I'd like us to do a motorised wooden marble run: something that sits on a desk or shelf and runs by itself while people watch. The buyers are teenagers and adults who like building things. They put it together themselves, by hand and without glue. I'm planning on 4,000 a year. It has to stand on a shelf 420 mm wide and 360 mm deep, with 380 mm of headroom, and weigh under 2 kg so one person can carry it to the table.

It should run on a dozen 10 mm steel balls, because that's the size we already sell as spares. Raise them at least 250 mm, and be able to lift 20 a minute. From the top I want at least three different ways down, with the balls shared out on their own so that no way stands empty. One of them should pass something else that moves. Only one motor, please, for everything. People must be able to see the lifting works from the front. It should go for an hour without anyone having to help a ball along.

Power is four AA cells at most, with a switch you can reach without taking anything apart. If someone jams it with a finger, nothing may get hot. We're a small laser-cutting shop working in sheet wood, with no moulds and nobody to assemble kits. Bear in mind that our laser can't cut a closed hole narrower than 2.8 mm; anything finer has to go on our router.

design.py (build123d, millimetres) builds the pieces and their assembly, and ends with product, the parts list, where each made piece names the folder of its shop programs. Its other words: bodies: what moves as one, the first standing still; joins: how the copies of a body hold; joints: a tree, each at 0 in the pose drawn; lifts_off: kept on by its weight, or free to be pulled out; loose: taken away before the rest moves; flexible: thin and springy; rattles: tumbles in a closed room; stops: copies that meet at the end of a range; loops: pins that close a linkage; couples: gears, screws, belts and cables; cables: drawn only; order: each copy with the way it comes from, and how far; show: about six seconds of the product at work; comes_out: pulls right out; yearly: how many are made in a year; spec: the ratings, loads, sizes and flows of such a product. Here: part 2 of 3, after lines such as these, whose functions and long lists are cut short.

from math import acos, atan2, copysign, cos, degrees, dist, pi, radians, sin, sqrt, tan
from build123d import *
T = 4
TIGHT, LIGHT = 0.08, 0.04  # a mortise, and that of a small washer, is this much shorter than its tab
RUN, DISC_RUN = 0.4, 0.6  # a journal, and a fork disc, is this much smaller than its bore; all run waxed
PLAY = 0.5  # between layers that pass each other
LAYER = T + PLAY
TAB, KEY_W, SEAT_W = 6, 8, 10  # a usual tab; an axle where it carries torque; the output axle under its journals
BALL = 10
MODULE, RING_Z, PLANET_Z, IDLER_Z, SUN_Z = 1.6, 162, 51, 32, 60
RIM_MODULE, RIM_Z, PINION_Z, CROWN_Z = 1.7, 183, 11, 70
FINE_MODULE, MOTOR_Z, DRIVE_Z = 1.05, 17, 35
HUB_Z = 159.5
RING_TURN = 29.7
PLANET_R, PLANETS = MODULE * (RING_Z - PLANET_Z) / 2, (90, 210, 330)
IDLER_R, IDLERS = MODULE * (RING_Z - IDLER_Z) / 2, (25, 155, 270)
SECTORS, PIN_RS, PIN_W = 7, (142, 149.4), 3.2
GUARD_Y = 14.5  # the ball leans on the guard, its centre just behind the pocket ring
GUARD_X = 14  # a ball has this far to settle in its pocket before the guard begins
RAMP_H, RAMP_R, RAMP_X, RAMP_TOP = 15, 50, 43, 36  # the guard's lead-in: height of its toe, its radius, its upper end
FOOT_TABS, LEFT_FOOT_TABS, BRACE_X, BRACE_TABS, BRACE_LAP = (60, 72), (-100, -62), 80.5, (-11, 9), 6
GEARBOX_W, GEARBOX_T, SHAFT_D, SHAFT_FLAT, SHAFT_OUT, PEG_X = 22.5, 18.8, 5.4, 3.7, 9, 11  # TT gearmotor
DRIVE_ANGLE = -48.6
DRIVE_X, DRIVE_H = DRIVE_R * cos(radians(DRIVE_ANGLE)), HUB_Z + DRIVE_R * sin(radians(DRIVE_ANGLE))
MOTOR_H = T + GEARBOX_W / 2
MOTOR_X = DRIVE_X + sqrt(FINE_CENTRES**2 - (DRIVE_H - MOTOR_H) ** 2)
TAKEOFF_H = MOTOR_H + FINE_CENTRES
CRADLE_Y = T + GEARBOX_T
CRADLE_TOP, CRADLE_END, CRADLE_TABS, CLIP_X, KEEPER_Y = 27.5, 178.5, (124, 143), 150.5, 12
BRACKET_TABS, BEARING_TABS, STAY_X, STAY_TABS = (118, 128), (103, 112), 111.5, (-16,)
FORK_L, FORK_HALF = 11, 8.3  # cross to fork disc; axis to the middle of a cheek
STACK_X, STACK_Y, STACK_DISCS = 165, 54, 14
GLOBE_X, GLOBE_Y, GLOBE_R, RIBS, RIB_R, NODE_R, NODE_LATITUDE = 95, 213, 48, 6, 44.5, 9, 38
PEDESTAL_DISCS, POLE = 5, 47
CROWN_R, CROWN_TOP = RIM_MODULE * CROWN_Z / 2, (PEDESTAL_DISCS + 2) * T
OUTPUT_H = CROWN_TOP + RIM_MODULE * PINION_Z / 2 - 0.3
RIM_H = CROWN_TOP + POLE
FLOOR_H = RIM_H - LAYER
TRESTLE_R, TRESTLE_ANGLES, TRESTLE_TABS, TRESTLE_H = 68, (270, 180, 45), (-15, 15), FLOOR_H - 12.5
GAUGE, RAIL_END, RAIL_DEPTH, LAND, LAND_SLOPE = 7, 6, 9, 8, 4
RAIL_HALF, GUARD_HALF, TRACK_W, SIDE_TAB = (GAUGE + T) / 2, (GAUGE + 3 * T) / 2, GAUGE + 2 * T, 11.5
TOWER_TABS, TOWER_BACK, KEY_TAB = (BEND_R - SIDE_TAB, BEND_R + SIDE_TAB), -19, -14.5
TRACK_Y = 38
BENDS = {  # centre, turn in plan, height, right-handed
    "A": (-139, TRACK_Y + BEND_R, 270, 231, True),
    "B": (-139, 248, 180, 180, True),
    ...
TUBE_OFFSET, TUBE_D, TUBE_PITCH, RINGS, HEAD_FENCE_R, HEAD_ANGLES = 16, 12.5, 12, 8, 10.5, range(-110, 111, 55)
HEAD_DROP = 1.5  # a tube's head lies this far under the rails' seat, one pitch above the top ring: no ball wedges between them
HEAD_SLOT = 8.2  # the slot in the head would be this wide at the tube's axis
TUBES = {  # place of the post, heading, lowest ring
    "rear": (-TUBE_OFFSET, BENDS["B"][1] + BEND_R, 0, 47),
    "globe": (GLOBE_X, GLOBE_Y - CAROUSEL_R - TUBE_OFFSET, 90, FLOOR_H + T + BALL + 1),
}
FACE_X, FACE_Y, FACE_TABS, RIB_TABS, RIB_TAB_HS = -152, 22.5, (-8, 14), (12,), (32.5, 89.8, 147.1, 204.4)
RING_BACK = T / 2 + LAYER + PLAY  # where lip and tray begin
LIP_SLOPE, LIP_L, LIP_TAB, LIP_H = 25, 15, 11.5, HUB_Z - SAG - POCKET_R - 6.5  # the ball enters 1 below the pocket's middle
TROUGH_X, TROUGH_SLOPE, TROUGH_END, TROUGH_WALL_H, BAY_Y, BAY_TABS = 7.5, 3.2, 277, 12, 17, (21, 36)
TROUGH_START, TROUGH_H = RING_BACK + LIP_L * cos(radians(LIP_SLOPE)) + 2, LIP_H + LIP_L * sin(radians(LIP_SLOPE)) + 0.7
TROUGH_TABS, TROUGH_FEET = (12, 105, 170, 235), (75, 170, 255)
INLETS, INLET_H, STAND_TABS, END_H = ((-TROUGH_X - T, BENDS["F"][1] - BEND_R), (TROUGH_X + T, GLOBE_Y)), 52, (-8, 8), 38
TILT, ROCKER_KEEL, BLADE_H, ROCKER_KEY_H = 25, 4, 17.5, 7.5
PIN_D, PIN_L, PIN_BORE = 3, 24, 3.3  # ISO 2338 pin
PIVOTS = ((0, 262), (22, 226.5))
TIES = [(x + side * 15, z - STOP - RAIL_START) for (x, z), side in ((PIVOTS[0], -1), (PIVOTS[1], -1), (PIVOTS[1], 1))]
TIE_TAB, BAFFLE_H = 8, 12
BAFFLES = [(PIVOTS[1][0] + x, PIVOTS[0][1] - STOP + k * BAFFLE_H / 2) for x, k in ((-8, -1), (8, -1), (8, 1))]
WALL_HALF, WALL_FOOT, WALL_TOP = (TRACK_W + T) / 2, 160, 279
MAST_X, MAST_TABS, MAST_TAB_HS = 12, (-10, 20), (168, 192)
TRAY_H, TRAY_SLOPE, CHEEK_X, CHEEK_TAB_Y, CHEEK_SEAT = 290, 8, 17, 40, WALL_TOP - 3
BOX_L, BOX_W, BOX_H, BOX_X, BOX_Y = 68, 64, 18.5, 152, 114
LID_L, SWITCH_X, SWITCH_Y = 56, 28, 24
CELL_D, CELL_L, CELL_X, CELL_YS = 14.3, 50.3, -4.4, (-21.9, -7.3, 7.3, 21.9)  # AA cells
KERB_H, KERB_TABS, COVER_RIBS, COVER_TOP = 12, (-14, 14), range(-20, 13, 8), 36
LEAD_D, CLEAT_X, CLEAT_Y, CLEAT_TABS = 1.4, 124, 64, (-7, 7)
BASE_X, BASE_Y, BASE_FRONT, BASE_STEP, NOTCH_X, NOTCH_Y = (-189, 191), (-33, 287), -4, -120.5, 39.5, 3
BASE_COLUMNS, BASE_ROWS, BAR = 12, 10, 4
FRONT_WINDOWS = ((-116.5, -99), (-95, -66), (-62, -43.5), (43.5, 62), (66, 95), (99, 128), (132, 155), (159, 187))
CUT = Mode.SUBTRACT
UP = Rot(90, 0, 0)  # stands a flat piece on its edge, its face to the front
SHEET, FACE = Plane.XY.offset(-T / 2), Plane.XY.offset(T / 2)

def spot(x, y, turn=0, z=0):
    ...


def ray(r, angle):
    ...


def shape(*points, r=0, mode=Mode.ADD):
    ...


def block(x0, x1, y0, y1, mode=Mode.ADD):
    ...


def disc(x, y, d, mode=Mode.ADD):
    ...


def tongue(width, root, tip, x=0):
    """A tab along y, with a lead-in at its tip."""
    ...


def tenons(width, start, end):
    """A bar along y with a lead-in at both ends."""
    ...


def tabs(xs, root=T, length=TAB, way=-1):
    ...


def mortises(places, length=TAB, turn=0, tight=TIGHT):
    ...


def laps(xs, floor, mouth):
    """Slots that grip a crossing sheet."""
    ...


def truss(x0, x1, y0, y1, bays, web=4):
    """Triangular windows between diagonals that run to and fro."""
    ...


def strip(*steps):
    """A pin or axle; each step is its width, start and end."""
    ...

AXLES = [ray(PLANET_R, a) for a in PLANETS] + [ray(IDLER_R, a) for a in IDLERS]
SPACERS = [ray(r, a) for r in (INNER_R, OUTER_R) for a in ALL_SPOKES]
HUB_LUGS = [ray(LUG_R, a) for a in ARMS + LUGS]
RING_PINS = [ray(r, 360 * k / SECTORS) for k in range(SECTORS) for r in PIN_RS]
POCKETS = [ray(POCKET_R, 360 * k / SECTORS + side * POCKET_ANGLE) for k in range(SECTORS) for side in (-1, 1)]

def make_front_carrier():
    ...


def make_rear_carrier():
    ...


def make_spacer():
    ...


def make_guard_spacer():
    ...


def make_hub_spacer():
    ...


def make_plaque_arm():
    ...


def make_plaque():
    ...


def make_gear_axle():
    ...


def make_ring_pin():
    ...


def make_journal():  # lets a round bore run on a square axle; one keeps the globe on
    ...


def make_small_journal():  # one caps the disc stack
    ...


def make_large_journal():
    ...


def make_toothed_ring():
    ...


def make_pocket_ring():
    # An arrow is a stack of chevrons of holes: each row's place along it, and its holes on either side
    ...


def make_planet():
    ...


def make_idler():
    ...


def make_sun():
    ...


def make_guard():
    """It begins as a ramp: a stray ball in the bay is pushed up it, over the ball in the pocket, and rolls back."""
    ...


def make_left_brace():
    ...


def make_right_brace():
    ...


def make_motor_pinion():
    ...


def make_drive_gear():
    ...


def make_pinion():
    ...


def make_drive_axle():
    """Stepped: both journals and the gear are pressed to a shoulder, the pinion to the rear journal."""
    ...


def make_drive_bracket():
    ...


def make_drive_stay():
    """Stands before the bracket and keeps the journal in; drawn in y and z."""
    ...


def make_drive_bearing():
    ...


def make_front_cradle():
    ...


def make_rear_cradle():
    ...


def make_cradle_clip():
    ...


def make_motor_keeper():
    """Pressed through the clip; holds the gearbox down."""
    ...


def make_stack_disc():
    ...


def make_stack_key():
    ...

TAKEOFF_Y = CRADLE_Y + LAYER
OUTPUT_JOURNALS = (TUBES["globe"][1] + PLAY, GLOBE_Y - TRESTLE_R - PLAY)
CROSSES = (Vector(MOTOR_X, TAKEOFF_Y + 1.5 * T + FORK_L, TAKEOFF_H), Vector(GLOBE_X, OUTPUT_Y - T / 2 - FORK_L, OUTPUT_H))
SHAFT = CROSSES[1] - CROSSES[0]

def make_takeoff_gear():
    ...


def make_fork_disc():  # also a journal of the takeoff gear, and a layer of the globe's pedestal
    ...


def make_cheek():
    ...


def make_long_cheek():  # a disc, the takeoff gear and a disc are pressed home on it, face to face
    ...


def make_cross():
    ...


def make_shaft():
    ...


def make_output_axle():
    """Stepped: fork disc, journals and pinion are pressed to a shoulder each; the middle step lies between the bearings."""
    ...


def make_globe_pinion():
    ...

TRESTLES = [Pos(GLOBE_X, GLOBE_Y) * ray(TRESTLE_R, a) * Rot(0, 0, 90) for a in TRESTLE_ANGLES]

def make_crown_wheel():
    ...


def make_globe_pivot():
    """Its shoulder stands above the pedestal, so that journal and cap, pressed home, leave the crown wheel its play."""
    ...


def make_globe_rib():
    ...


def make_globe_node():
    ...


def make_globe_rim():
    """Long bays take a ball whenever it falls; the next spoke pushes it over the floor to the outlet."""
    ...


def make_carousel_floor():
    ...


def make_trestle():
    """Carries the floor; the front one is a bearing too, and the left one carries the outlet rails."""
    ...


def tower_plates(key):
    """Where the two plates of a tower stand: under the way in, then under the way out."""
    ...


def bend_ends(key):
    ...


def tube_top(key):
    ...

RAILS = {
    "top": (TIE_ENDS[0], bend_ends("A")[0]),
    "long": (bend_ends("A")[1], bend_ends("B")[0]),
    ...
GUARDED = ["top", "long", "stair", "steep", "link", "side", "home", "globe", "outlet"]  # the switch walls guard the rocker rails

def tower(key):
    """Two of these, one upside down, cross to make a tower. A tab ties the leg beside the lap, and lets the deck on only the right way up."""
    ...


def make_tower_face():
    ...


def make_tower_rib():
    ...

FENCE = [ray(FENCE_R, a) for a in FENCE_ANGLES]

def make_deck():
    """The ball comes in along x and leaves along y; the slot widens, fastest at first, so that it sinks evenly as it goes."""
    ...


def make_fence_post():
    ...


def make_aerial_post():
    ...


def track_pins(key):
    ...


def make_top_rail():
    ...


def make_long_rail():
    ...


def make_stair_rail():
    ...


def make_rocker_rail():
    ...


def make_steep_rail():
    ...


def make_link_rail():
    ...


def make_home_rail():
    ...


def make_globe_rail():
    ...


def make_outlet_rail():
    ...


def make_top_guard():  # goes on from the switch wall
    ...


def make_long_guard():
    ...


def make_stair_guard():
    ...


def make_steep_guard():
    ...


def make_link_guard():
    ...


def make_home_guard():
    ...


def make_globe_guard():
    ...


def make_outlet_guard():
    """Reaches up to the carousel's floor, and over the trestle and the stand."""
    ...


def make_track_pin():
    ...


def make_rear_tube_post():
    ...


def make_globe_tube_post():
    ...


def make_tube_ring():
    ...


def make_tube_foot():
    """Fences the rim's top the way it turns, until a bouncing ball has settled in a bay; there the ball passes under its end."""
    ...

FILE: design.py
def make_tube_head():
    """The slot widens, so that no ball rests in it, but meets the hole too narrow to grip a ball that bounces back."""
    with BuildPart() as head:
        with BuildSketch(SHEET):
            disc(TUBE_OFFSET, 0, 31)
            block(-5, TUBE_OFFSET, -15.5, 15.5)
            block(-5, RAIL_END, -TRACK_W / 2, TRACK_W / 2, CUT)
            disc(TUBE_OFFSET, 0, TUBE_D, CUT)
            shape((RAIL_END, -GAUGE / 2), (TUBE_OFFSET, -HEAD_SLOT / 2), (TUBE_OFFSET, HEAD_SLOT / 2), (RAIL_END, GAUGE / 2), mode=CUT)
            mortises([(0, -SIDE_TAB), (0, SIDE_TAB)], T, 90)
            mortises([Pos(TUBE_OFFSET, 0) * ray(HEAD_FENCE_R, a) for a in HEAD_ANGLES], T)
        extrude(amount=T)
    return head.part


# ---- Return trough, its walls drawn in y and z

TROUGH = spot(TROUGH_START, TROUGH_H, TROUGH_SLOPE)  # the floor's top edge
LIP = spot(RING_BACK, LIP_H, LIP_SLOPE)  # the lip's top edge


def trough_level(y):
    return TROUGH_H + (y - TROUGH_START) * tan(radians(TROUGH_SLOPE))


def trough_wall(opposite, right):
    """The right one ends short of the ring, and leaves a bay in which a late ball is carried along until it falls into the pocket."""
    front, back = BAY_Y if right else GUARD_Y - T / 2, TROUGH_END + 5
    with BuildPart() as wall:
        with BuildSketch(SHEET):
            shape((front, T), (back, T), (back, trough_level(back) + TROUGH_WALL_H), (front, trough_level(front) + TROUGH_WALL_H))
            tabs(TROUGH_FEET)
            with Locations((opposite, INLET_H - 2)):
                RectangleRounded(30, 46, 5)  # stops the ball that comes in over the other wall
            mortises([TROUGH * Pos(s, -T / 2) for s in TROUGH_TABS])
            mortises([(TROUGH_END, END_H)], turn=90)
            if right:
                with Locations(LIP):
                    block(0, LIP_L, -T, 0, CUT)
            else:
                mortises([LIP * Pos(LIP_TAB, -T / 2)], T)
        extrude(amount=T)
    return wall.part


def make_left_trough_wall():
    return trough_wall(INLETS[1][1], False)


def make_right_trough_wall():
    return trough_wall(INLETS[0][1], True)


def make_bay_wall():
    """Closes the bay behind the guard's ramp, and reaches over the lip; drawn in x and z."""
    with BuildPart() as wall:
        with BuildSketch(SHEET):
            block(TROUGH_X + T / 2, RAMP_X, T, RAMP_TOP)
            block(0, GUARD_X, T, TROUGH_H, CUT)
            tabs(BAY_TABS)
        extrude(amount=T)
    return wall.part


def make_trough_lip():
    """Steep, so that a ball's own weight keeps it in the pocket as far as the guard; the window holds a waiting ball in line."""
    with BuildPart() as lip:
        with BuildSketch(SHEET):
            block(0, LIP_L, T / 2 - TROUGH_X, GUARD_X - PLAY)
            tabs([LIP_TAB], T / 2 - TROUGH_X, T)
            shape((1.8, -1.4), (7, -3.5), (12.5, -3.5), (12.5, 3.5), (7, 3.5), (1.8, 1.4), mode=CUT)
        extrude(amount=T)
    return lip.part


def make_rail_stand():
    with BuildPart() as stand:
        with BuildSketch(SHEET):
            block(-12, 12, T, INLET_H)
            tabs(STAND_TABS)
            laps((-RAIL_HALF, RAIL_HALF), INLET_H - T, INLET_H)
            truss(-8, 8, 2 * T, INLET_H - 2 * T, 2)
        extrude(amount=T)
    return stand.part


def make_trough_floor():
    with BuildPart() as floor:
        with BuildSketch(SHEET):
            block(0, TROUGH_END - TROUGH_START - T / 2, T / 2 - TROUGH_X, TROUGH_X - T / 2)
            for side in (-1, 1):
                tabs(TROUGH_TABS, side * (TROUGH_X - T / 2), way=side)
        extrude(amount=T)
    return floor.part


def cross_tenons(width, tab, z=0):
    """Tabs into two walls that stand this far apart."""
    with Locations(spot(0, z, 90)):
        tenons(tab, -width / 2 - T, width / 2 + T)


def crosspiece(width, height):
    """Stands between two walls, with a tab in each."""
    with BuildPart() as piece:
        with BuildSketch(SHEET):
            Rectangle(width, height)
            cross_tenons(width, TAB)
        extrude(amount=T)
    return piece.part


def make_trough_end():
    return crosspiece(2 * TROUGH_X - T, 15)


# ---- Masts and switch walls

TRAY = spot(RING_BACK - TRACK_Y, TRAY_H, -TRAY_SLOPE)  # the tray's top edge, in y from the track and z
TRAY_HOLE = (TRACK_Y - RING_BACK) / cos(radians(TRAY_SLOPE)) + 0.5


def make_rail_tie():
    with BuildPart() as tie:
        with BuildSketch(SHEET):
            cross_tenons(TRACK_W, TIE_TAB)
            block(-TRACK_W / 2, TRACK_W / 2, -TIE_TAB / 2 - 3, 0)
            laps((-RAIL_HALF, RAIL_HALF), TIE_TAB / 2 - T, TIE_TAB / 2)
        extrude(amount=T)
    return tie.part


def make_baffle():
    return crosspiece(TRACK_W, BAFFLE_H)


def make_mast():
    with BuildPart() as mast:
        with BuildSketch(SHEET):
            shape((-15, T), (25, T), (25, 130), (16, WALL_FOOT), (-15, WALL_FOOT))
            block(-TRACK_W / 2, TRACK_W / 2, WALL_FOOT, MAST_TAB_HS[1] + 6)
            tabs(MAST_TABS)
            for z in MAST_TAB_HS:
                cross_tenons(TRACK_W, TAB, z)
            truss(-10, 20, 9, 130, 3, 5)
            shape((-10, 135), (18, 135), (12, 155), (-10, 155), mode=CUT)
        extrude(amount=T)
    return mast.part


def make_switch_wall():
    """Its wings guard the rocker rails as far as their decks."""
    left, right, over = bend_ends("C")[0].X - RAIL_END, bend_ends("G")[0].X + RAIL_END, BENDS["C"][3] + LAYER
    with BuildPart() as wall:
        with BuildSketch(SHEET):
            shape((-17, WALL_FOOT), (36, WALL_FOOT), (43, 205), (58, over), (right, over), (right, over + 16), (43, 243), (43, 250),
                  (34, WALL_TOP), (-23, WALL_TOP), (-23, 243), (left, over + 19), (left, over), (-17, over))
            block(-7.3, 7.3, WALL_FOOT, 204, CUT)
            laps((-CHEEK_X, CHEEK_X), CHEEK_SEAT, WALL_TOP)
            mortises([(x, z) for x in (-MAST_X, MAST_X) for z in MAST_TAB_HS], turn=90)
            mortises([(x, z - TIE_TAB / 2) for x, z in TIES], TIE_TAB, 90)
            mortises(BAFFLES, turn=90)
            with Locations(*PIVOTS):
                Circle((PIN_D - TIGHT) / 2, mode=CUT)
            with Locations((-MAST_X, 180), (MAST_X, 180)):
                Rectangle(T, 12, mode=CUT)
            with Locations((-11, 222), (-2, 226)):
                SlotOverall(28, 5, rotation=90, mode=CUT)
            truss(18, 33, 164, 205, 2, 3)
        extrude(amount=T)
    return wall.part


def make_rocker():
    """Top-heavy on a thin pin, so that it falls to either stop; a lowered arm lies level on its stop."""
    with BuildPart() as rocker:
        with BuildSketch(SHEET):
            shape((0, -ROCKER_KEEL), (15, 15 * tan(radians(TILT)) - ROCKER_KEEL), (15, 5), (5.5, 5.8), (0, BLADE_H))
            mirror(about=Plane.YZ)
            Circle(PIN_BORE / 2, mode=CUT)
            mortises([(0, ROCKER_KEY_H)], PIN_W)
        extrude(amount=T)
    return rocker.part


def make_rocker_key():  # joins the three layers, and keeps them clear of the walls
    return strip((PIN_W, RUN - TRACK_W / 2, TRACK_W / 2 - RUN))


def make_tray_cheek():
    """Relieved between the walls, so that the ball has 12 between it and a lowered arm."""
    with BuildPart() as piece:
        with BuildSketch(SHEET):
            block(-18, 17, CHEEK_SEAT - T, TRAY_H)
            with Locations(TRAY):
                block(0, 60, -T, 20, CUT)
                tongue(TAB, -T, 2 * T, CHEEK_TAB_Y)
            laps((-WALL_HALF, WALL_HALF), CHEEK_SEAT, CHEEK_SEAT - T)
            block(-WALL_HALF, WALL_HALF, CHEEK_SEAT - T, CHEEK_SEAT - 1.5, CUT)
        extrude(amount=T)
    return piece.part


def tray(fence):
    with BuildPart() as piece:
        with BuildSketch(SHEET):
            shape((11, -29), (24, -29), (48, -21), (48, 21), (24, 29), (11, 29))
            if fence:
                shape((11, -25), (TRAY_HOLE + 4, -4.4), (TRAY_HOLE + 4, 4.4), (11, 25), mode=CUT)
            else:
                block(0, 11, -23, 23)
            disc(TRAY_HOLE, 0, BALL + 2, CUT)
            mortises([(CHEEK_TAB_Y, -CHEEK_X), (CHEEK_TAB_Y, CHEEK_X)])
        extrude(amount=T)
    return piece.part


def make_tray():
    return tray(False)


def make_tray_fence():
    return tray(True)


# ---- Battery housing

KERB_HALF = BOX_W / 2 + T / 2 + RUN
HOUSING = spot(BOX_X, BOX_Y, -90)  # the switch is at the base's right edge, and the lid slides out to the rear
KERBS = [HOUSING * spot(0, side * KERB_HALF) for side in (-1, 1)] + [HOUSING * spot(side * (BOX_L / 2 + T / 2 + RUN), 0, 90) for side in (-1, 1)]


def make_battery_kerb():
    with BuildPart() as kerb:
        with BuildSketch(SHEET):
            block(-25, 25, T, KERB_H + 3)
            tabs(KERB_TABS)
            with Locations(*[(x, KERB_H + 3) for x in COVER_RIBS]):
                Rectangle(T + RUN, 6, mode=CUT)
        extrude(amount=T)
    return kerb.part


def make_cover_rib():
    edge, inside = KERB_HALF + T / 2, BOX_W / 2 + RUN
    with BuildPart() as rib:
        with BuildSketch(SHEET):
            shape((-edge, KERB_H), (edge, KERB_H), (edge, 27), (9, COVER_TOP), (-9, COVER_TOP), (-edge, 27))
            block(-inside, inside, KERB_H, T + BOX_H + PLAY, CUT)
            tabs([0], COVER_TOP, way=1)
        extrude(amount=T)
    return rib.part


def make_cover_ridge():
    with BuildPart() as ridge:
        with BuildSketch(SHEET):
            shape((COVER_RIBS[0] - 5, -8), (COVER_RIBS[-1] + 5, -8), (COVER_RIBS[-1] + 5, 8), (COVER_RIBS[0] - 5, 8), r=3)
            mortises([(x, 0) for x in COVER_RIBS], turn=90)
        extrude(amount=T)
    return ridge.part


def make_lead_cleat():
    """Pinches both leads against the base, so that a pull does not reach the motor's tabs."""
    with BuildPart() as cleat:
        with BuildSketch(SHEET):
            shape((-11, T), (11, T), (11, 9), (7, 13), (-7, 13), (-11, 9))
            tabs(CLEAT_TABS, length=T)
            block(-LEAD_D - PLAY, LEAD_D + PLAY, T, T + 0.75 * LEAD_D, CUT)
        extrude(amount=T)
    return cleat.part


# ---- Base


def tube_place(key):
    return spot(*TUBES[key][:3])

FOOTINGS = [  # where a plate stands, its tabs, their length
    (spot(0, -LAYER), FOOT_TABS, TAB), (spot(0, -LAYER), LEFT_FOOT_TABS, TAB),
    *[(spot(0, GUARD_Y, turn), FOOT_TABS, TAB) for turn in (0, 180)],
    *[(spot(x, -LAYER, 90), BRACE_TABS, TAB) for x in (-BRACE_X, BRACE_X)],
    *[(spot(0, y), CRADLE_TABS, TAB) for y in (0, CRADLE_Y, CRADLE_Y + 2 * LAYER)],
    (spot(0, -2 * LAYER), BRACKET_TABS, TAB), (spot(0, LAYER), BEARING_TABS, TAB), (spot(STAY_X, 0, 90), STAY_TABS, TAB),
    (spot(STACK_X, STACK_Y), [0], KEY_W), (spot(GLOBE_X, GLOBE_Y), [0], KEY_W), (spot(CLEAT_X, CLEAT_Y), CLEAT_TABS, T),
    *[(place, TRESTLE_TABS, TAB) for place in TRESTLES],
    *[(place, KERB_TABS, TAB) for place in KERBS],
    *[(place, offsets, T) for key in BENDS for place, offsets in zip(tower_plates(key), (TOWER_TABS, (*TOWER_TABS, KEY_TAB)))],
    *[(tube_place(key) * Rot(0, 0, 90), (-SIDE_TAB, SIDE_TAB), T) for key in TUBES],
    *[(spot(x, TRACK_Y, 90), MAST_TABS, TAB) for x in (-MAST_X, MAST_X)],
    *[(spot(x, 0, 90), [y], TAB) for x in (-TROUGH_X, TROUGH_X) for y in TROUGH_FEET],
    *[(spot(x, y, 90), STAND_TABS, TAB) for x, y in INLETS], (spot(0, BAY_Y + T / 2), BAY_TABS, TAB),
    (spot(FACE_X, FACE_Y), FACE_TABS, T), (spot(FACE_X, FACE_Y, 90), RIB_TABS, TAB),
]


def base_windows():
    """A grid of windows as [(x0, x1), (y0, y1)], parted by a bar wherever a plate stands."""
    wide, deep = (BASE_X[1] - BASE_X[0] - BAR) / BASE_COLUMNS, (BASE_Y[1] - BASE_FRONT - BAR) / BASE_ROWS
    columns = [(BASE_X[0] + BAR + k * wide, BASE_X[0] + (k + 1) * wide) for k in range(BASE_COLUMNS)]
    rows = [(BASE_FRONT + BAR + k * deep, BASE_FRONT + (k + 1) * deep) for k in range(BASE_ROWS)]
    cells = [[xs, ys] for xs in columns for ys in rows] + [[xs, (BASE_Y[0] + BAR, BASE_FRONT)] for xs in FRONT_WINDOWS]
    pads = [([(-NOTCH_X - BAR, NOTCH_X + BAR), (BASE_FRONT, NOTCH_Y + BAR)], 1)]
    for place, offsets, length in FOOTINGS:
        ends = [(place * Pos(s, t)).position for s in (min(offsets) - length / 2 - 3, max(offsets) + length / 2 + 3) for t in (-5, 5)]
        pads.append(([(min(along), max(along)) for along in zip(*ends)], int(abs(place.x_axis.direction.X) > 0.5)))
    for pad, across in pads:
        for cell in [c for c in cells if all(c[k][0] < pad[k][1] and pad[k][0] < c[k][1] for k in (0, 1))]:
            cells.remove(cell)
            for rest in ((cell[across][0], pad[across][0]), (pad[across][1], cell[across][1])):
                if rest[1] - rest[0] > 5:
                    cells.append([cell[0], rest] if across else [rest, cell[1]])
    return cells


def make_base():
    (left, right), (front, back) = BASE_X, BASE_Y
    with BuildPart() as base:
        with BuildSketch(SHEET):
            shape((left, BASE_FRONT), (BASE_STEP, BASE_FRONT), (BASE_STEP, front), (-NOTCH_X, front), (-NOTCH_X, NOTCH_Y),
                  (NOTCH_X, NOTCH_Y), (NOTCH_X, front), (right, front), (right, back), (left, back), r=3)
            for tab in (T, TAB, KEY_W):
                mortises([place * Pos(s, 0) for place, offsets, length in FOOTINGS for s in offsets if length == tab], tab)
            add([Pos((x0 + x1) / 2, (y0 + y1) / 2) * Face.make_rect(x1 - x0, y1 - y0) for (x0, x1), (y0, y1) in base_windows()], mode=CUT)
        extrude(amount=T)
    return base.part


MADE = [name[5:] for name, maker in list(globals().items()) if name.startswith("make_") and maker.__module__ == __name__]  # all plywood

# ---- Bought: TT gearmotor (shaft on z, can toward -x), battery box, cells, pins, balls

CASE_SCREWS = [(-24, -6.2), (-24, 6.2)]
CAN_AXIS = Plane.YZ.offset(-26.3).shift_origin((-26.3, 0, GEARBOX_T / 2))


def can_section(grow=0):
    Circle(10.1 + grow)
    Rectangle(30, 15.1 + 2 * grow, mode=Mode.INTERSECT)


def make_gearbox():
    with BuildPart() as box:
        with Locations((-7.5, 0, GEARBOX_T / 2)):
            Box(37.6, GEARBOX_W, GEARBOX_T)
        fillet(box.edges().filter_by(Axis.Z).group_by(Axis.X)[-1], 5)
        with BuildSketch(CAN_AXIS):
            can_section(1.1)
        extrude(amount=-12.7)  # neck
        with BuildSketch(CAN_AXIS):
            can_section()
        extrude(amount=-12.7, mode=CUT)
        with Locations((-32.5, 0, 0.2), (-32.5, 0, GEARBOX_T - 0.2)):
            Box(2, 5, 1.4)  # hooks for the strap
        with Locations((14, 0, GEARBOX_T / 2)):
            Box(6, 5.4, 3)  # lug
            Hole(1.5)
        with Locations((0, 0, GEARBOX_T)):
            Cylinder(4.5, 1.6)
        with Locations((-PEG_X, 0, 0)):
            Cylinder(2, 4)
        with Locations(*CASE_SCREWS):
            Cylinder(2, 3, mode=CUT)
        with Locations((-20.5, -8.75), (-20.5, 8.75)):
            Hole(1.5)
        Hole(SHAFT_D / 2 + 0.1)
    return box.part


def make_case_screw():
    with BuildPart() as screw:
        with Locations((0, 0, 0.8)):
            Cylinder(2, 1.4)
        for turn in (45, 135):
            Box(2.6, 0.6, 1.8, rotation=(0, 0, turn), mode=CUT)
    return screw.part


def make_motor_can():
    with BuildPart() as can:
        with BuildSketch(CAN_AXIS):
            can_section()
        extrude(amount=-21.7)
    return can.part


def make_motor_cap():
    with BuildPart() as cap:
        with BuildSketch(CAN_AXIS.offset(-21.7)):
            can_section()
        extrude(amount=-5)
        with BuildSketch(CAN_AXIS.offset(-26.7)):
            Circle(4)
        extrude(amount=-1.5)
        with Locations((-51, -6, GEARBOX_T - 1), (-51, 6, GEARBOX_T - 1)):
            Box(0.4, 2.2, 3)  # solder tabs
    return cap.part


def make_motor_strap():
    with BuildPart() as strap:
        with Locations((-42, 0, GEARBOX_T / 2)):
            Box(26.2, 9, GEARBOX_T - 0.2)
        fillet(strap.edges().filter_by(Axis.Y).group_by(Axis.X)[0], 2)
        with Locations((-39.5, 0, GEARBOX_T / 2)):
            Box(30, 9, GEARBOX_T - 1.5, mode=CUT)
        with Locations((-32.5, 0, GEARBOX_T / 2)):
            Box(2, 5.4, 30, mode=CUT)
    return strap.part


def make_motor_shaft():
    with BuildPart() as shaft:
        with BuildSketch(Plane.XY.offset(-SHAFT_OUT)):
            Circle(SHAFT_D / 2)
            Rectangle(SHAFT_FLAT, SHAFT_D, mode=Mode.INTERSECT)
        extrude(amount=GEARBOX_T + 2 * SHAFT_OUT)
        with Locations((0, 0, GEARBOX_T / 2)):
            Cylinder(SHAFT_D / 2, GEARBOX_T - 1)
        with Locations((0, 0, -SHAFT_OUT), (0, 0, GEARBOX_T + SHAFT_OUT)):
            Cylinder(0.9, 14, mode=CUT)
    return shaft.part


def dovetail(play):
    with BuildPart() as tail:
        with BuildSketch(Plane((-BOX_L / 2, 0, BOX_H - 0.9), x_dir=(0, 1, 0), z_dir=(1, 0, 0))):
            Trapezoid(BOX_W - 2 - 2 * play, 1.8, 61)
        extrude(amount=LID_L - play)
    return tail.part


def make_battery_case():
    with BuildPart() as case:
        with Locations((0, 0, BOX_H / 2)):
            Box(BOX_L, BOX_W, BOX_H)
        fillet(case.edges().filter_by(Axis.Z), 1.5)
        with Locations((CELL_X, 0, BOX_H / 2)):
            Box(LID_L, BOX_W - 5.6, BOX_H - 3.2, mode=CUT)
        with Locations(*[(CELL_X + end * (CELL_L + 3) / 2, y, 1.6 + CELL_D / 2) for y in CELL_YS for end in (-1, 1)]):
            Cylinder(3, 3, rotation=(0, 90, 0))  # contacts
        add(dovetail(0), mode=CUT)
        with Locations((SWITCH_X, SWITCH_Y, BOX_H)):
            Box(3.6, 8, 3.4, mode=CUT)
    return case.part


def make_battery_lid():
    return dovetail(0.1)


def make_switch_knob():
    with BuildPart() as knob:
        with Locations((SWITCH_X, SWITCH_Y - 1.5, BOX_H)):
            Box(3.4, 4.8, 3.4)
    return knob.part


def make_cell():
    with BuildPart() as cell:
        Cylinder(CELL_D / 2, CELL_L - 1.2, align=(Align.CENTER, Align.CENTER, Align.MIN))
        Cylinder(2.55, CELL_L, align=(Align.CENTER, Align.CENTER, Align.MIN))
    return cell.part


def make_rocker_pin():
    with BuildPart() as pin:
        Cylinder(PIN_D / 2, PIN_L, align=(Align.CENTER, Align.CENTER, Align.MIN))
        chamfer(pin.edges().filter_by(GeomType.CIRCLE), 0.3)
    return pin.part


def make_ball():
    with BuildPart() as ball:
        Sphere(BALL / 2)
    return ball.part


# ---- Where the pieces stand

EDGEWISE = Rot(-90, 0, 0)  # lays a strip through the plates that it pins


def facing(x, y, z, turn=0):
    return Pos(x, y, z) * UP * Rot(0, 0, turn)


def wheel(y, turn=0):
    return facing(0, y, HUB_Z, turn)


def meshing(turn, count, toward, other):
    """The turn of a gear that lies toward an angle from its mate."""
    return toward + 180 + 180 / other - (turn - toward) * count / other


def rolling(angle, count, teeth_on):
    """The turn of a gear inside the ring, from its radius."""
    return (RING_TURN - angle) * RING_Z / count + teeth_on * 360 / count


def rail_pair(key, half=RAIL_HALF):
    start, end = RAILS[key]
    place = spot(start.X, start.Y, degrees(atan2(end.Y - start.Y, end.X - start.X)), start.Z)
    return [place * Pos(0, side * half) * UP for side in (-1, 1)]


def pin_pair(key):
    return [rail_pair(key, 0)[0] * place * EDGEWISE for place in track_pins(key)]


def tower_pair(key):
    first, second = tower_plates(key)
    return [first * UP, second * Pos(0, 0, BENDS[key][3] + T) * EDGEWISE]


def deck_place(key):
    return spot(*BENDS[key][:3], BENDS[key][3] + T / 2)


def fork(cross, toward, pivot):
    """The places of two cheeks and their disc."""
    cheeks = [Plane(cross + pivot * side * FORK_HALF, x_dir=toward.cross(pivot), z_dir=pivot).location for side in (-1, 1)]
    return cheeks + [Plane(cross + toward * (FORK_L + T / 2), x_dir=pivot, z_dir=toward).location]


PLANET_TURNS = [rolling(a, PLANET_Z, n) for a, n in zip(PLANETS, (9, 31, 13))]
SUN_TURN = meshing(PLANETS[0] + PLANET_TURNS[0], PLANET_Z, PLANETS[0] + 180, SUN_Z)
DRIVE_TURN = meshing(RING_TURN, RIM_Z, DRIVE_ANGLE, PINION_Z) + 5 * 360 / PINION_Z
MOTOR_TURN = meshing(DRIVE_TURN, DRIVE_Z, degrees(atan2(MOTOR_H - DRIVE_H, MOTOR_X - DRIVE_X)), MOTOR_Z)
TAKEOFF_TURN = meshing(MOTOR_TURN, MOTOR_Z, 90, DRIVE_Z)
GLOBE_TURN = (TAKEOFF_TURN + 90) % (360 / PINION_Z) * PINION_Z / CROWN_Z - 90 - 7 * 360 / CROWN_Z
BACK, ALONG = Vector(0, 1, 0), SHAFT.normalized()
END_PIVOT = Vector(cos(radians(TAKEOFF_TURN)), 0, sin(radians(TAKEOFF_TURN)))
MID_PIVOT = ALONG.cross(END_PIVOT).normalized()
FORKS = [fork(CROSSES[0], -BACK, END_PIVOT), fork(CROSSES[0], ALONG, MID_PIVOT), fork(CROSSES[1], -ALONG, MID_PIVOT), fork(CROSSES[1], BACK, END_PIVOT)]
GLOBE = spot(GLOBE_X, GLOBE_Y, GLOBE_TURN)
RIB_PLACES = [GLOBE * spot(0, 0, 60 * k, RIM_H) * EDGEWISE for k in range(RIBS)] + [GLOBE * spot(0, 0, 60 * k + 30, RIM_H + 2 * T) * UP for k in range(RIBS)]
NODE_PLACES = [rib * ray(GLOBE_R + PLAY + T / 2, NODE_LATITUDE) * Rot(0, 0, -90) * EDGEWISE for rib in RIB_PLACES]
MOTOR = Plane((MOTOR_X, T / 2, MOTOR_H), x_dir=(-1, 0, 0), z_dir=(0, 1, 0)).location
BOX = HOUSING * Pos(0, 0, T)
SIDEWAYS = Rot(0, 0, 90) * UP  # a plate drawn in y and z
TRAY_PLACE = Pos(0, TRACK_Y) * SIDEWAYS * TRAY * EDGEWISE
FENCE_PLACES = [deck_place(key) * Pos(0, 0, T / 2) * place * UP for key in BENDS for place in FENCE]
TUBE_PLACES = [tube_place(key) * Pos(0, 0, TUBES[key][3] + T / 2 + k * TUBE_PITCH) * Rot(180 * k, 0, 0) for key in TUBES for k in range(RINGS)]
HEAD_PLACES = [tube_place(key) * Pos(0, 0, tube_top(key).Z - HEAD_DROP + T / 2) for key in TUBES]
LIFTED_BALL = (wheel(T / 2 + BALL / 2, RING_TURN) * POCKETS[11]).position - (0, 0, 1.4)
ROLL = 130
QUEUE = [SIDEWAYS * TROUGH * Pos(2 + BALL * k + ROLL * (k == 10), BALL / 2) for k in range(11)]

if __name__ == "__main__":
    spacer_, guard_spacer, hub_spacer, plaque_arm = make_spacer(), make_guard_spacer(), make_hub_spacer(), make_plaque_arm()
    gear_axle, ring_pin, journal, small_journal, large_journal = make_gear_axle(), make_ring_pin(), make_journal(), make_small_journal(), make_large_journal()
    planet, idler, guard, motor_pinion = make_planet(), make_idler(), make_guard(), make_motor_pinion()
    rear_cradle, stack_disc, fork_disc, short_cheek, long_cheek = make_rear_cradle(), make_stack_disc(), make_fork_disc(), make_cheek(), make_long_cheek()
    cross, rib, node, rim, trestle = make_cross(), make_globe_rib(), make_globe_node(), make_globe_rim(), make_trestle()
    towers = {key: tower(key) for key in "ABCDEF"}
    rails = dict(top=make_top_rail(), long=make_long_rail(), stair=make_stair_rail(), left=make_rocker_rail(), steep=make_steep_rail(),
                 link=make_link_rail(), home=make_home_rail(), globe=make_globe_rail(), outlet=make_outlet_rail())
    deck, post, tube_ring_, tube_head, mast, wall = make_deck(), make_fence_post(), make_tube_ring(), make_tube_head(), make_mast(), make_switch_wall()
    tie, baffle, rocker, rocker_key, tray_cheek, tray_fence = make_rail_tie(), make_baffle(), make_rocker(), make_rocker_key(), make_tray_cheek(), make_tray_fence()
    stand, kerb, cover_rib, screw, cell, ball = make_rail_stand(), make_battery_kerb(), make_cover_rib(), make_case_screw(), make_cell(), make_ball()
    guards = dict(top=make_top_guard(), long=make_long_guard(), stair=make_stair_guard(), steep=make_steep_guard(), link=make_link_guard(),
                  home=make_home_guard(), globe=make_globe_guard(), outlet=make_outlet_guard())
    track_pin, rocker_pin = make_track_pin(), make_rocker_pin()
    assembly = Compound(children=[
        Pos(0, 0, T / 2) * make_base(),  # Base-1
        wheel(-LAYER) * make_front_carrier(),  # Front carrier-1
        wheel(LAYER) * make_rear_carrier(),  # Rear carrier-1
        *[wheel(0) * place * EDGEWISE * spacer_ for place in SPACERS[:6]],  # Spacer
        *[wheel(0) * place * EDGEWISE * guard_spacer for place in SPACERS[6:]],  # Guard spacer
        *[wheel(0) * place * EDGEWISE * plaque_arm for place in HUB_LUGS[:3]],  # Plaque arm
        *[wheel(0) * place * EDGEWISE * hub_spacer for place in HUB_LUGS[3:]],  # Hub spacer
        wheel(-LAYER) * make_plaque(),  # Plaque-1
        *[wheel(0) * place * EDGEWISE * gear_axle for place in AXLES],  # Gear axle
        *[wheel(0) * place * journal for place in AXLES],  # Journal
        *[wheel(0) * place * Rot(0, 0, turn) * Rot(flip, 0, 0) * planet for place, turn, flip in zip(AXLES, PLANET_TURNS, (0, 180, 0))],  # Planet
        *[wheel(0) * place * Rot(0, 0, rolling(a, IDLER_Z, n)) * idler for place, a, n in zip(AXLES[3:], IDLERS, (12, 13, 25))],  # Idler
        wheel(0, SUN_TURN) * make_sun(),  # Sun-1
        wheel(0, RING_TURN) * make_toothed_ring(),  # Toothed ring-1
        wheel(T, RING_TURN) * make_pocket_ring(),  # Pocket ring-1
        *[wheel(0, RING_TURN) * place * EDGEWISE * ring_pin for place in RING_PINS],  # Ring pin
        *[wheel(GUARD_Y) * Rot(0, flip, 0) * guard for flip in (0, 180)],  # Guard
        Pos(-BRACE_X, -LAYER) * SIDEWAYS * make_left_brace(),  # Left brace-1
        Pos(BRACE_X, -LAYER) * SIDEWAYS * make_right_brace(),  # Right brace-1
        MOTOR * make_gearbox(),  # Gearbox-1
        MOTOR * make_motor_can(),  # Motor can-1
        MOTOR * make_motor_cap(),  # Motor cap-1
        MOTOR * make_motor_strap(),  # Motor strap-1
        *[MOTOR * Pos(*at) * screw for at in CASE_SCREWS],  # Case screw
        MOTOR * Rot(0, 0, -MOTOR_TURN) * make_motor_shaft(),  # Motor shaft-1
        *[facing(MOTOR_X, y, MOTOR_H, MOTOR_TURN) * motor_pinion for y in (-LAYER, TAKEOFF_Y)],  # Motor pinion
        facing(0, 0, 0) * make_front_cradle(),  # Front cradle-1

        *[facing(0, y, 0) * rear_cradle for y in (CRADLE_Y, CRADLE_Y + 2 * LAYER)],  # Rear cradle

        Pos(CLIP_X, 0, CRADLE_TOP + T / 2) * make_cradle_clip(),  # Cradle clip-1
        facing(0, KEEPER_Y, 0) * make_motor_keeper(),  # Motor keeper-1
        facing(DRIVE_X, 0, DRIVE_H, DRIVE_TURN) * EDGEWISE * make_drive_axle(),  # Drive axle-1
        facing(DRIVE_X, -LAYER, DRIVE_H, DRIVE_TURN) * make_drive_gear(),  # Drive gear-1
        facing(DRIVE_X, 0, DRIVE_H, DRIVE_TURN) * make_pinion(),  # Pinion-1
        *[facing(DRIVE_X, y, DRIVE_H, DRIVE_TURN) * journal for y in (-2 * LAYER, T)],  # Journal
        facing(0, -2 * LAYER, 0) * make_drive_bracket(),  # Drive bracket-1
        facing(0, LAYER, 0) * make_drive_bearing(),  # Drive bearing-1
        Pos(STAY_X, 0) * SIDEWAYS * make_drive_stay(),  # Drive stay-1
        facing(STACK_X, STACK_Y, 0) * make_stack_key(),  # Stack key-1
        *[Pos(STACK_X, STACK_Y, (k + 1.5) * T) * stack_disc for k in range(STACK_DISCS)],  # Stack disc
        Pos(STACK_X, STACK_Y, (STACK_DISCS + 1.5) * T) * small_journal,  # Small journal-1
        facing(MOTOR_X, TAKEOFF_Y, TAKEOFF_H, TAKEOFF_TURN) * make_takeoff_gear(),  # Takeoff gear-1
        facing(MOTOR_X, TAKEOFF_Y - T, TAKEOFF_H, TAKEOFF_TURN) * fork_disc,  # Fork disc-1
        *[places[2] * fork_disc for places in FORKS],  # Fork disc
        *[place * long_cheek for place in FORKS[0][:2]],  # Long cheek
        *[place * short_cheek for places in FORKS[1:] for place in places[:2]],  # Cheek
        *[Plane(at, x_dir=END_PIVOT, z_dir=END_PIVOT.cross(MID_PIVOT)).location * cross for at in CROSSES],  # Cross
        Plane(CROSSES[0], x_dir=MID_PIVOT, z_dir=MID_PIVOT.cross(ALONG)).location * make_shaft(),  # Shaft-1
        facing(GLOBE_X, 0, OUTPUT_H, TAKEOFF_TURN) * EDGEWISE * make_output_axle(),  # Output axle-1
        *[facing(GLOBE_X, y, OUTPUT_H, TAKEOFF_TURN) * large_journal for y in OUTPUT_JOURNALS],  # Large journal
        facing(GLOBE_X, GLOBE_Y - CROWN_R, OUTPUT_H, TAKEOFF_TURN) * make_globe_pinion(),  # Globe pinion-1
        facing(GLOBE_X, GLOBE_Y, 0) * make_globe_pivot(),  # Globe pivot-1
        *[Pos(GLOBE_X, GLOBE_Y, (k + 1.5) * T) * fork_disc for k in range(PEDESTAL_DISCS)],  # Fork disc
        Pos(GLOBE_X, GLOBE_Y, CROWN_TOP + PLAY - T / 2) * small_journal,  # Small journal-2
        Pos(GLOBE_X, GLOBE_Y, CROWN_TOP + PLAY + T / 2) * journal,  # Journal-9
        GLOBE * Pos(0, 0, CROWN_TOP - T / 2) * make_crown_wheel(),  # Crown wheel-1
        *[place * rib for place in RIB_PLACES],  # Globe rib
        *[place * node for place in NODE_PLACES + [GLOBE * spot(0, 0, 30, RIM_H + POLE + 2.5 * T)]],  # Globe node
        *[GLOBE * Pos(0, 0, RIM_H + k * T) * rim for k in (0.5, 1.5)],  # Globe rim
        Pos(GLOBE_X, GLOBE_Y, FLOOR_H + T / 2) * make_carousel_floor(),  # Carousel floor-1
        *[place * UP * trestle for place in TRESTLES],  # Trestle
        *[place * towers["A"] for place in tower_pair("A")],  # Tower a
        *[place * towers["B"] for place in tower_pair("B")],  # Tower b
        *[place * towers["C"] for place in tower_pair("C") + tower_pair("G")],  # Tower c
        *[place * towers["D"] for place in tower_pair("D")],  # Tower d
        *[place * towers["E"] for place in tower_pair("E")],  # Tower e
        *[place * towers["F"] for place in tower_pair("F")],  # Tower f
        facing(FACE_X, FACE_Y, 0) * make_tower_face(),  # Tower face-1
        Pos(FACE_X, FACE_Y) * SIDEWAYS * make_tower_rib(),  # Tower rib-1
        *[deck_place(key) * (Rot(180, 0, 90) if BENDS[key][4] else Pos()) * deck for key in BENDS],  # Deck
        *[place * post for place in FENCE_PLACES[:-1]],  # Fence post
        *[place * Pos(TUBE_OFFSET, 0, T / 2) * ray(HEAD_FENCE_R, a) * UP * post for place in HEAD_PLACES for a in HEAD_ANGLES],  # Fence post
        FENCE_PLACES[-1] * make_aerial_post(),  # Aerial post-1
        *[place * rails["top"] for place in rail_pair("top")],  # Top rail
        *[place * rails["long"] for place in rail_pair("long")],  # Long rail
        *[place * rails["stair"] for place in rail_pair("stair")],  # Stair rail
        *[place * rails["left"] for place in rail_pair("left") + rail_pair("right")],  # Rocker rail
        *[place * rails["steep"] for place in rail_pair("steep")],  # Steep rail
        *[place * rails["link"] for place in rail_pair("link") + rail_pair("side")],  # Link rail
        *[place * rails["home"] for place in rail_pair("home")],  # Home rail
        *[place * rails["globe"] for place in rail_pair("globe")],  # Globe rail
        *[place * rails["outlet"] for place in rail_pair("outlet")],  # Outlet rail
        *[place * guards["top"] for place in rail_pair("top", GUARD_HALF)],  # Top guard
        *[place * guards["long"] for place in rail_pair("long", GUARD_HALF)],  # Long guard
        *[place * guards["stair"] for place in rail_pair("stair", GUARD_HALF)],  # Stair guard
        *[place * guards["steep"] for place in rail_pair("steep", GUARD_HALF)],  # Steep guard
        *[place * guards["link"] for place in rail_pair("link", GUARD_HALF) + rail_pair("side", GUARD_HALF)],  # Link guard
        *[place * guards["home"] for place in rail_pair("home", GUARD_HALF)],  # Home guard
        *[place * guards["globe"] for place in rail_pair("globe", GUARD_HALF)],  # Globe guard
        *[place * guards["outlet"] for place in rail_pair("outlet", GUARD_HALF)],  # Outlet guard
        *[place * track_pin for key in GUARDED for place in pin_pair(key)],  # Track pin
        tube_place("rear") * SIDEWAYS * make_rear_tube_post(),  # Rear tube post-1
        tube_place("globe") * SIDEWAYS * make_globe_tube_post(),  # Globe tube post-1
        *[place * tube_ring_ for place in TUBE_PLACES[:RINGS] + TUBE_PLACES[RINGS + 1:]],  # Tube ring
        TUBE_PLACES[RINGS] * make_tube_foot(),  # Tube foot-1
        *[place * tube_head for place in HEAD_PLACES],  # Tube head
        Pos(-TROUGH_X, 0) * SIDEWAYS * make_left_trough_wall(),  # Left trough wall-1
        Pos(TROUGH_X, 0) * SIDEWAYS * make_right_trough_wall(),  # Right trough wall-1
        SIDEWAYS * TROUGH * Pos(0, -T / 2) * EDGEWISE * make_trough_floor(),  # Trough floor-1
        SIDEWAYS * LIP * Pos(0, -T / 2) * Rot(90, 0, 0) * make_trough_lip(),  # Trough lip-1
        facing(0, BAY_Y + T / 2, 0) * make_bay_wall(),  # Bay wall-1
        *[Pos(x, y) * SIDEWAYS * stand for x, y in INLETS],  # Rail stand
        facing(0, TROUGH_END, END_H) * make_trough_end(),  # Trough end-1
        *[Pos(x, TRACK_Y) * SIDEWAYS * mast for x in (-MAST_X, MAST_X)],  # Mast
        *[facing(0, TRACK_Y + side * WALL_HALF, 0) * wall for side in (-1, 1)],  # Switch wall
        *[Pos(x, TRACK_Y, z - TIE_TAB / 2) * SIDEWAYS * tie for x, z in TIES],  # Rail tie
        *[Pos(x, TRACK_Y, z) * SIDEWAYS * baffle for x, z in BAFFLES],  # Baffle
        *[facing(x, TRACK_Y + k * T, z, TILT) * rocker for x, z in PIVOTS for k in (-1, 0, 1)],  # Rocker
        *[facing(x, TRACK_Y, z, TILT) * Pos(0, ROCKER_KEY_H) * EDGEWISE * rocker_key for x, z in PIVOTS],  # Rocker key
        *[facing(x, TRACK_Y + PIN_L / 2, z) * rocker_pin for x, z in PIVOTS],  # Rocker pin
        *[Pos(x, TRACK_Y) * SIDEWAYS * tray_cheek for x in (-CHEEK_X, CHEEK_X)],  # Tray cheek
        TRAY_PLACE * Pos(0, 0, -T / 2) * make_tray(),  # Tray-1
        *[TRAY_PLACE * Pos(0, 0, k * T) * tray_fence for k in (0.5, 1.5)],  # Tray fence
        *[place * UP * kerb for place in KERBS],  # Battery kerb
        *[HOUSING * Pos(x, 0) * SIDEWAYS * cover_rib for x in COVER_RIBS],  # Cover rib
        HOUSING * Pos(0, 0, COVER_TOP + T / 2) * make_cover_ridge(),  # Cover ridge-1
        facing(CLEAT_X, CLEAT_Y, 0) * make_lead_cleat(),  # Lead cleat-1
        BOX * make_battery_case(),  # Battery case-1
        BOX * make_battery_lid(),  # Battery lid-1
        BOX * make_switch_knob(),  # Switch knob-1
        *[BOX * Location((CELL_X - way * CELL_L / 2, y, 1.6 + CELL_D / 2), (0, way * 90, 0)) * cell for y, way in zip(CELL_YS, (1, -1, 1, -1))],  # Cell
        Pos(LIFTED_BALL) * ball,  # Pocketed ball-1
        *[place * ball for place in QUEUE],  # Ball
    ])


# ---- The product


def named(piece, *numbers):
    return [f"{piece}-{n}" for n in numbers]


def run(piece, last, first=1):
    return named(piece, *range(first, last + 1))


def pressed(these, those):
    return [[a, b, "press"] for a in these for b in those]


def paired(these, those):
    return [[a, b, "press"] for a, b in zip(these, those)]


def put(copies, way=(0, 0, 1), travel=350):
    return {"put": copies, "from": list(way), "travel": travel}


def one_by_one(copies, way=(0, 0, 1)):
    return [put([copy], way) for copy in copies]


def aside(name, *steps, way=(0, 0, 1)):
    return [{"group": name, "steps": list(steps)}, put([f"@{name}"], way)]


def rib_with_node(n):
    return aside(f"rib {n + 1}", put([f"Globe rib-{n + 1}"]), put([f"Globe node-{n + 1}"], NODE_WAYS[n]))


def universal_joint(n, inner, outer, way):
    cheeks = [put([copy], pivot * side) for pair, pivot in ((inner, MID_PIVOT), (outer, END_PIVOT)) for copy, side in zip(pair, (-1, 1))]
    return aside(f"joint {n}", put([f"Cross-{n}"]), *cheeks, way=way)


def hinge(name, at, axis=(0, -1, 0), on="frame", **more):
    return {"name": name, "type": "hinge", "on": on, "moves": name, "at": list(at), "axis": list(axis), **more}


def geared(follows, drive, ratio, *between):
    return {"follows": follows, "drive": drive, "ratio": ratio, "between": list(between)}


def lead(finish, side):
    """From the box, under the cleat and along the cradles to a solder tab."""
    x = CLEAT_X - side * LEAD_D / 2
    points = [((x, BOX_Y - BOX_L / 2, 8), FRONT), *[((x, CLEAT_Y + y, T + LEAD_D / 2), FRONT) for y in (3, -3)],
              ((122 - 2 * side, 42, 6 + side), FRONT), ((132, 36, 6 + side), RIGHT), ((176, 36, 6 + side), RIGHT), ((184, 28, 12 + 4 * side), FRONT),
              ((MOTOR_X + 51.2, GEARBOX_T + 1.5, MOTOR_H + 6 * side), LEFT)]
    return {"d": LEAD_D, "finish": finish, "through": [["frame", list(at), list(way)] for at, way in points]}


def track(key):
    """The copies of a guarded track: its guards, rails and pins."""
    kind, first, n = "Link" if key == "side" else key.capitalize(), 3 if key == "side" else 1, 2 * GUARDED.index(key)
    return named(f"{kind} guard", first, first + 1), named(f"{kind} rail", first, first + 1), named("Track pin", n + 1, n + 2)


def lay_track(key):
    (guards, rails, pins), (near, far) = track(key), rail_pair(key)
    way = (far.position - near.position).normalized()
    return aside(f"{key} track", put(guards[:1]), put(pins, way), *one_by_one([*rails, guards[1]], way))


def fence(key):
    first = list(BENDS).index(key) * len(FENCE)
    return [f"Fence post-{n}" if n < len(FENCE_PLACES) else "Aerial post-1" for n in range(first + 1, first + len(FENCE) + 1)]


FRONT, REAR, LEFT, RIGHT = (0, -1, 0), (0, 1, 0), (-1, 0, 0), (1, 0, 0)
GEARMOTOR = "yellow TT gearmotor with necked case, 120:1, 6 V, 80 rpm, two shaft ends"
BATTERY_BOX = "switched battery box for 4 AA cells, sliding lid, 6 V, built-in PTC fuse 0.25 A hold, 0.5 A trip"
SPACER_COPIES = run("Spacer", 6) + run("Guard spacer", 6) + run("Plaque arm", 3) + run("Hub spacer", 2) + run("Gear axle", 6)
TOWER = {key: named(f"Tower {key.lower()}", 1, 2) for key in "ABCDEF"} | {"G": named("Tower c", 3, 4)}
RAIL_SEATS = [  # a pair of rails, and what carries its two ends
    (run("Top rail", 2), "Rail tie-1", TOWER["A"][0]), (run("Long rail", 2), TOWER["A"][1], TOWER["B"][0]),
    (run("Stair rail", 2), TOWER["B"][1], "Rear tube post-1"), (run("Rocker rail", 2), "Rail tie-2", TOWER["C"][0]),
    (run("Steep rail", 2), TOWER["C"][1], TOWER["D"][0]), (run("Link rail", 2), TOWER["D"][1], TOWER["E"][0]),
    (run("Link rail", 4, 3), TOWER["E"][1], TOWER["F"][0]), (run("Home rail", 2), TOWER["F"][1], "Rail stand-1"),
    (run("Rocker rail", 4, 3), "Rail tie-3", TOWER["G"][0]), (run("Globe rail", 2), TOWER["G"][1], "Globe tube post-1"),
    (run("Outlet rail", 2), "Trestle-2", "Rail stand-2"),
]
MOTOR_COPIES = ["Gearbox-1", "Motor can-1", "Motor cap-1", "Motor strap-1", *run("Case screw", 2), "Motor shaft-1"]
TROUGH_WALLS = ["Left trough wall-1", "Right trough wall-1"]
HEAD_POSTS = run("Fence post", len(FENCE_PLACES) + 2 * len(HEAD_ANGLES) - 1, len(FENCE_PLACES))
TUBE_RINGS = run("Tube ring", RINGS), ["Tube foot-1", *run("Tube ring", 2 * RINGS - 1, RINGS + 1)]
ROCKERS = run("Rocker", 3), run("Rocker", 6, 4)
CHEEKS = run("Long cheek", 2), run("Cheek", 2), run("Cheek", 4, 3), run("Cheek", 6, 5)
TRAY_UP = Vector(0, sin(radians(TRAY_SLOPE)), cos(radians(TRAY_SLOPE)))
NODE_WAYS = [place.z_axis.direction for place in NODE_PLACES]

product = {
    "name": "Motorised marble run",
    "yearly": 4000,
    "pieces": {name.replace("_", " ").capitalize(): {"folder": name, "material": "plywood", "finish": "plywood"} for name in MADE} | {
        "Stack disc": {"folder": "stack_disc", "material": "plywood", "finish": "#5a3420 plywood"},  # bare; the colour of its laser-browned edge
        "Gearbox": {"bought": GEARMOTOR, "material": "abs", "finish": "yellow plastic", "grams": 11},
        "Case screw": {"bought": GEARMOTOR, "material": "zinc steel", "finish": "zinc steel", "grams": 0.1},
        "Motor can": {"bought": GEARMOTOR, "material": "zinc steel", "finish": "zinc steel", "grams": 15},
        "Motor cap": {"bought": GEARMOTOR, "material": "nylon", "finish": "#c4cddd plastic", "grams": 2},
        "Motor strap": {"bought": GEARMOTOR, "material": "pc", "finish": "clear", "grams": 0.4, "flexible": True},
        "Motor shaft": {"bought": GEARMOTOR, "material": "nylon", "finish": "white plastic", "grams": 1},
        "Battery case": {"bought": BATTERY_BOX, "material": "black plastic", "finish": "black plastic", "grams": 28.6},
        "Battery lid": {"bought": BATTERY_BOX, "material": "black plastic", "finish": "black plastic", "grams": 7.4},
        "Switch knob": {"bought": BATTERY_BOX, "material": "black plastic", "finish": "grey plastic", "grams": 0.1},
        "Cell": {"bought": "CELL AA"},
        "Rocker pin": {"bought": f"ISO2338 {PIN_D}x{PIN_L}"},
        "Ball": {"bought": "BALL 10"},
        # One of the twelve balls: shut in by pocket, boss and guard only on its way up, it rolls out at the top
        "Pocketed ball": {"bought": "BALL 10", "rattles": True},
    },
    "bodies": {
        "frame": ["Base-1"],
        "motor": ["Motor shaft-1", *run("Motor pinion", 2)],
        "drive": ["Drive axle-1", "Drive gear-1", "Pinion-1", *run("Journal", 8, 7)],
        "ring": ["Toothed ring-1", "Pocket ring-1", *run("Ring pin", 14), "Pocketed ball-1"],
        **{f"planet {n}": [f"Planet-{n}"] for n in (1, 2, 3)},
        **{f"idler {n}": [f"Idler-{n}"] for n in (1, 2, 3)},
        "sun": ["Sun-1"],
        "takeoff": ["Takeoff gear-1", *run("Fork disc", 2), *CHEEKS[0]],
        "first cross": ["Cross-1"],
        "shaft": ["Shaft-1", *run("Fork disc", 4, 3), *CHEEKS[1], *CHEEKS[2]],
        "second cross": ["Cross-2"],
        "output": ["Output axle-1", "Fork disc-5", *CHEEKS[3], *run("Large journal", 2), "Globe pinion-1"],
        "globe": ["Crown wheel-1", *run("Globe rib", 12), *run("Globe node", 13), *run("Globe rim", 2)],
        "ball": ["Ball-11"],
        "upper rocker": [*ROCKERS[0], "Rocker key-1"],
        "lower rocker": [*ROCKERS[1], "Rocker key-2"],
        "cover": [*run("Cover rib", 5), "Cover ridge-1"],
        "lid": ["Battery lid-1"],
        "switch": ["Switch knob-1"],
    },
    "joins": [
        *pressed(["Base-1"], [
            "Front carrier-1", *run("Guard", 2), "Left brace-1", "Right brace-1", "Front cradle-1", *run("Rear cradle", 2), "Drive bracket-1",
            "Drive bearing-1", "Drive stay-1", "Stack key-1", "Globe pivot-1", *run("Trestle", 3), *sum(TOWER.values(), []), "Tower face-1",
            "Tower rib-1", "Rear tube post-1", "Globe tube post-1", *TROUGH_WALLS, *run("Rail stand", 2), *run("Mast", 2), *run("Battery kerb", 4),
            "Lead cleat-1", "Bay wall-1"]),
        *pressed(["Front carrier-1", "Rear carrier-1"], SPACER_COPIES),

        # The right brace is held by the base; its slot also pinches the open end of the carrier's foot, on two faces only
        *pressed(["Front carrier-1"], ["Left brace-1"]),
        *pressed(["Plaque-1"], run("Plaque arm", 3)),
        *paired(run("Journal", 6), run("Gear axle", 6)),

        *pressed(["Guard-1"], run("Guard spacer", 3)), *pressed(["Guard-2"], run("Guard spacer", 6, 4)),
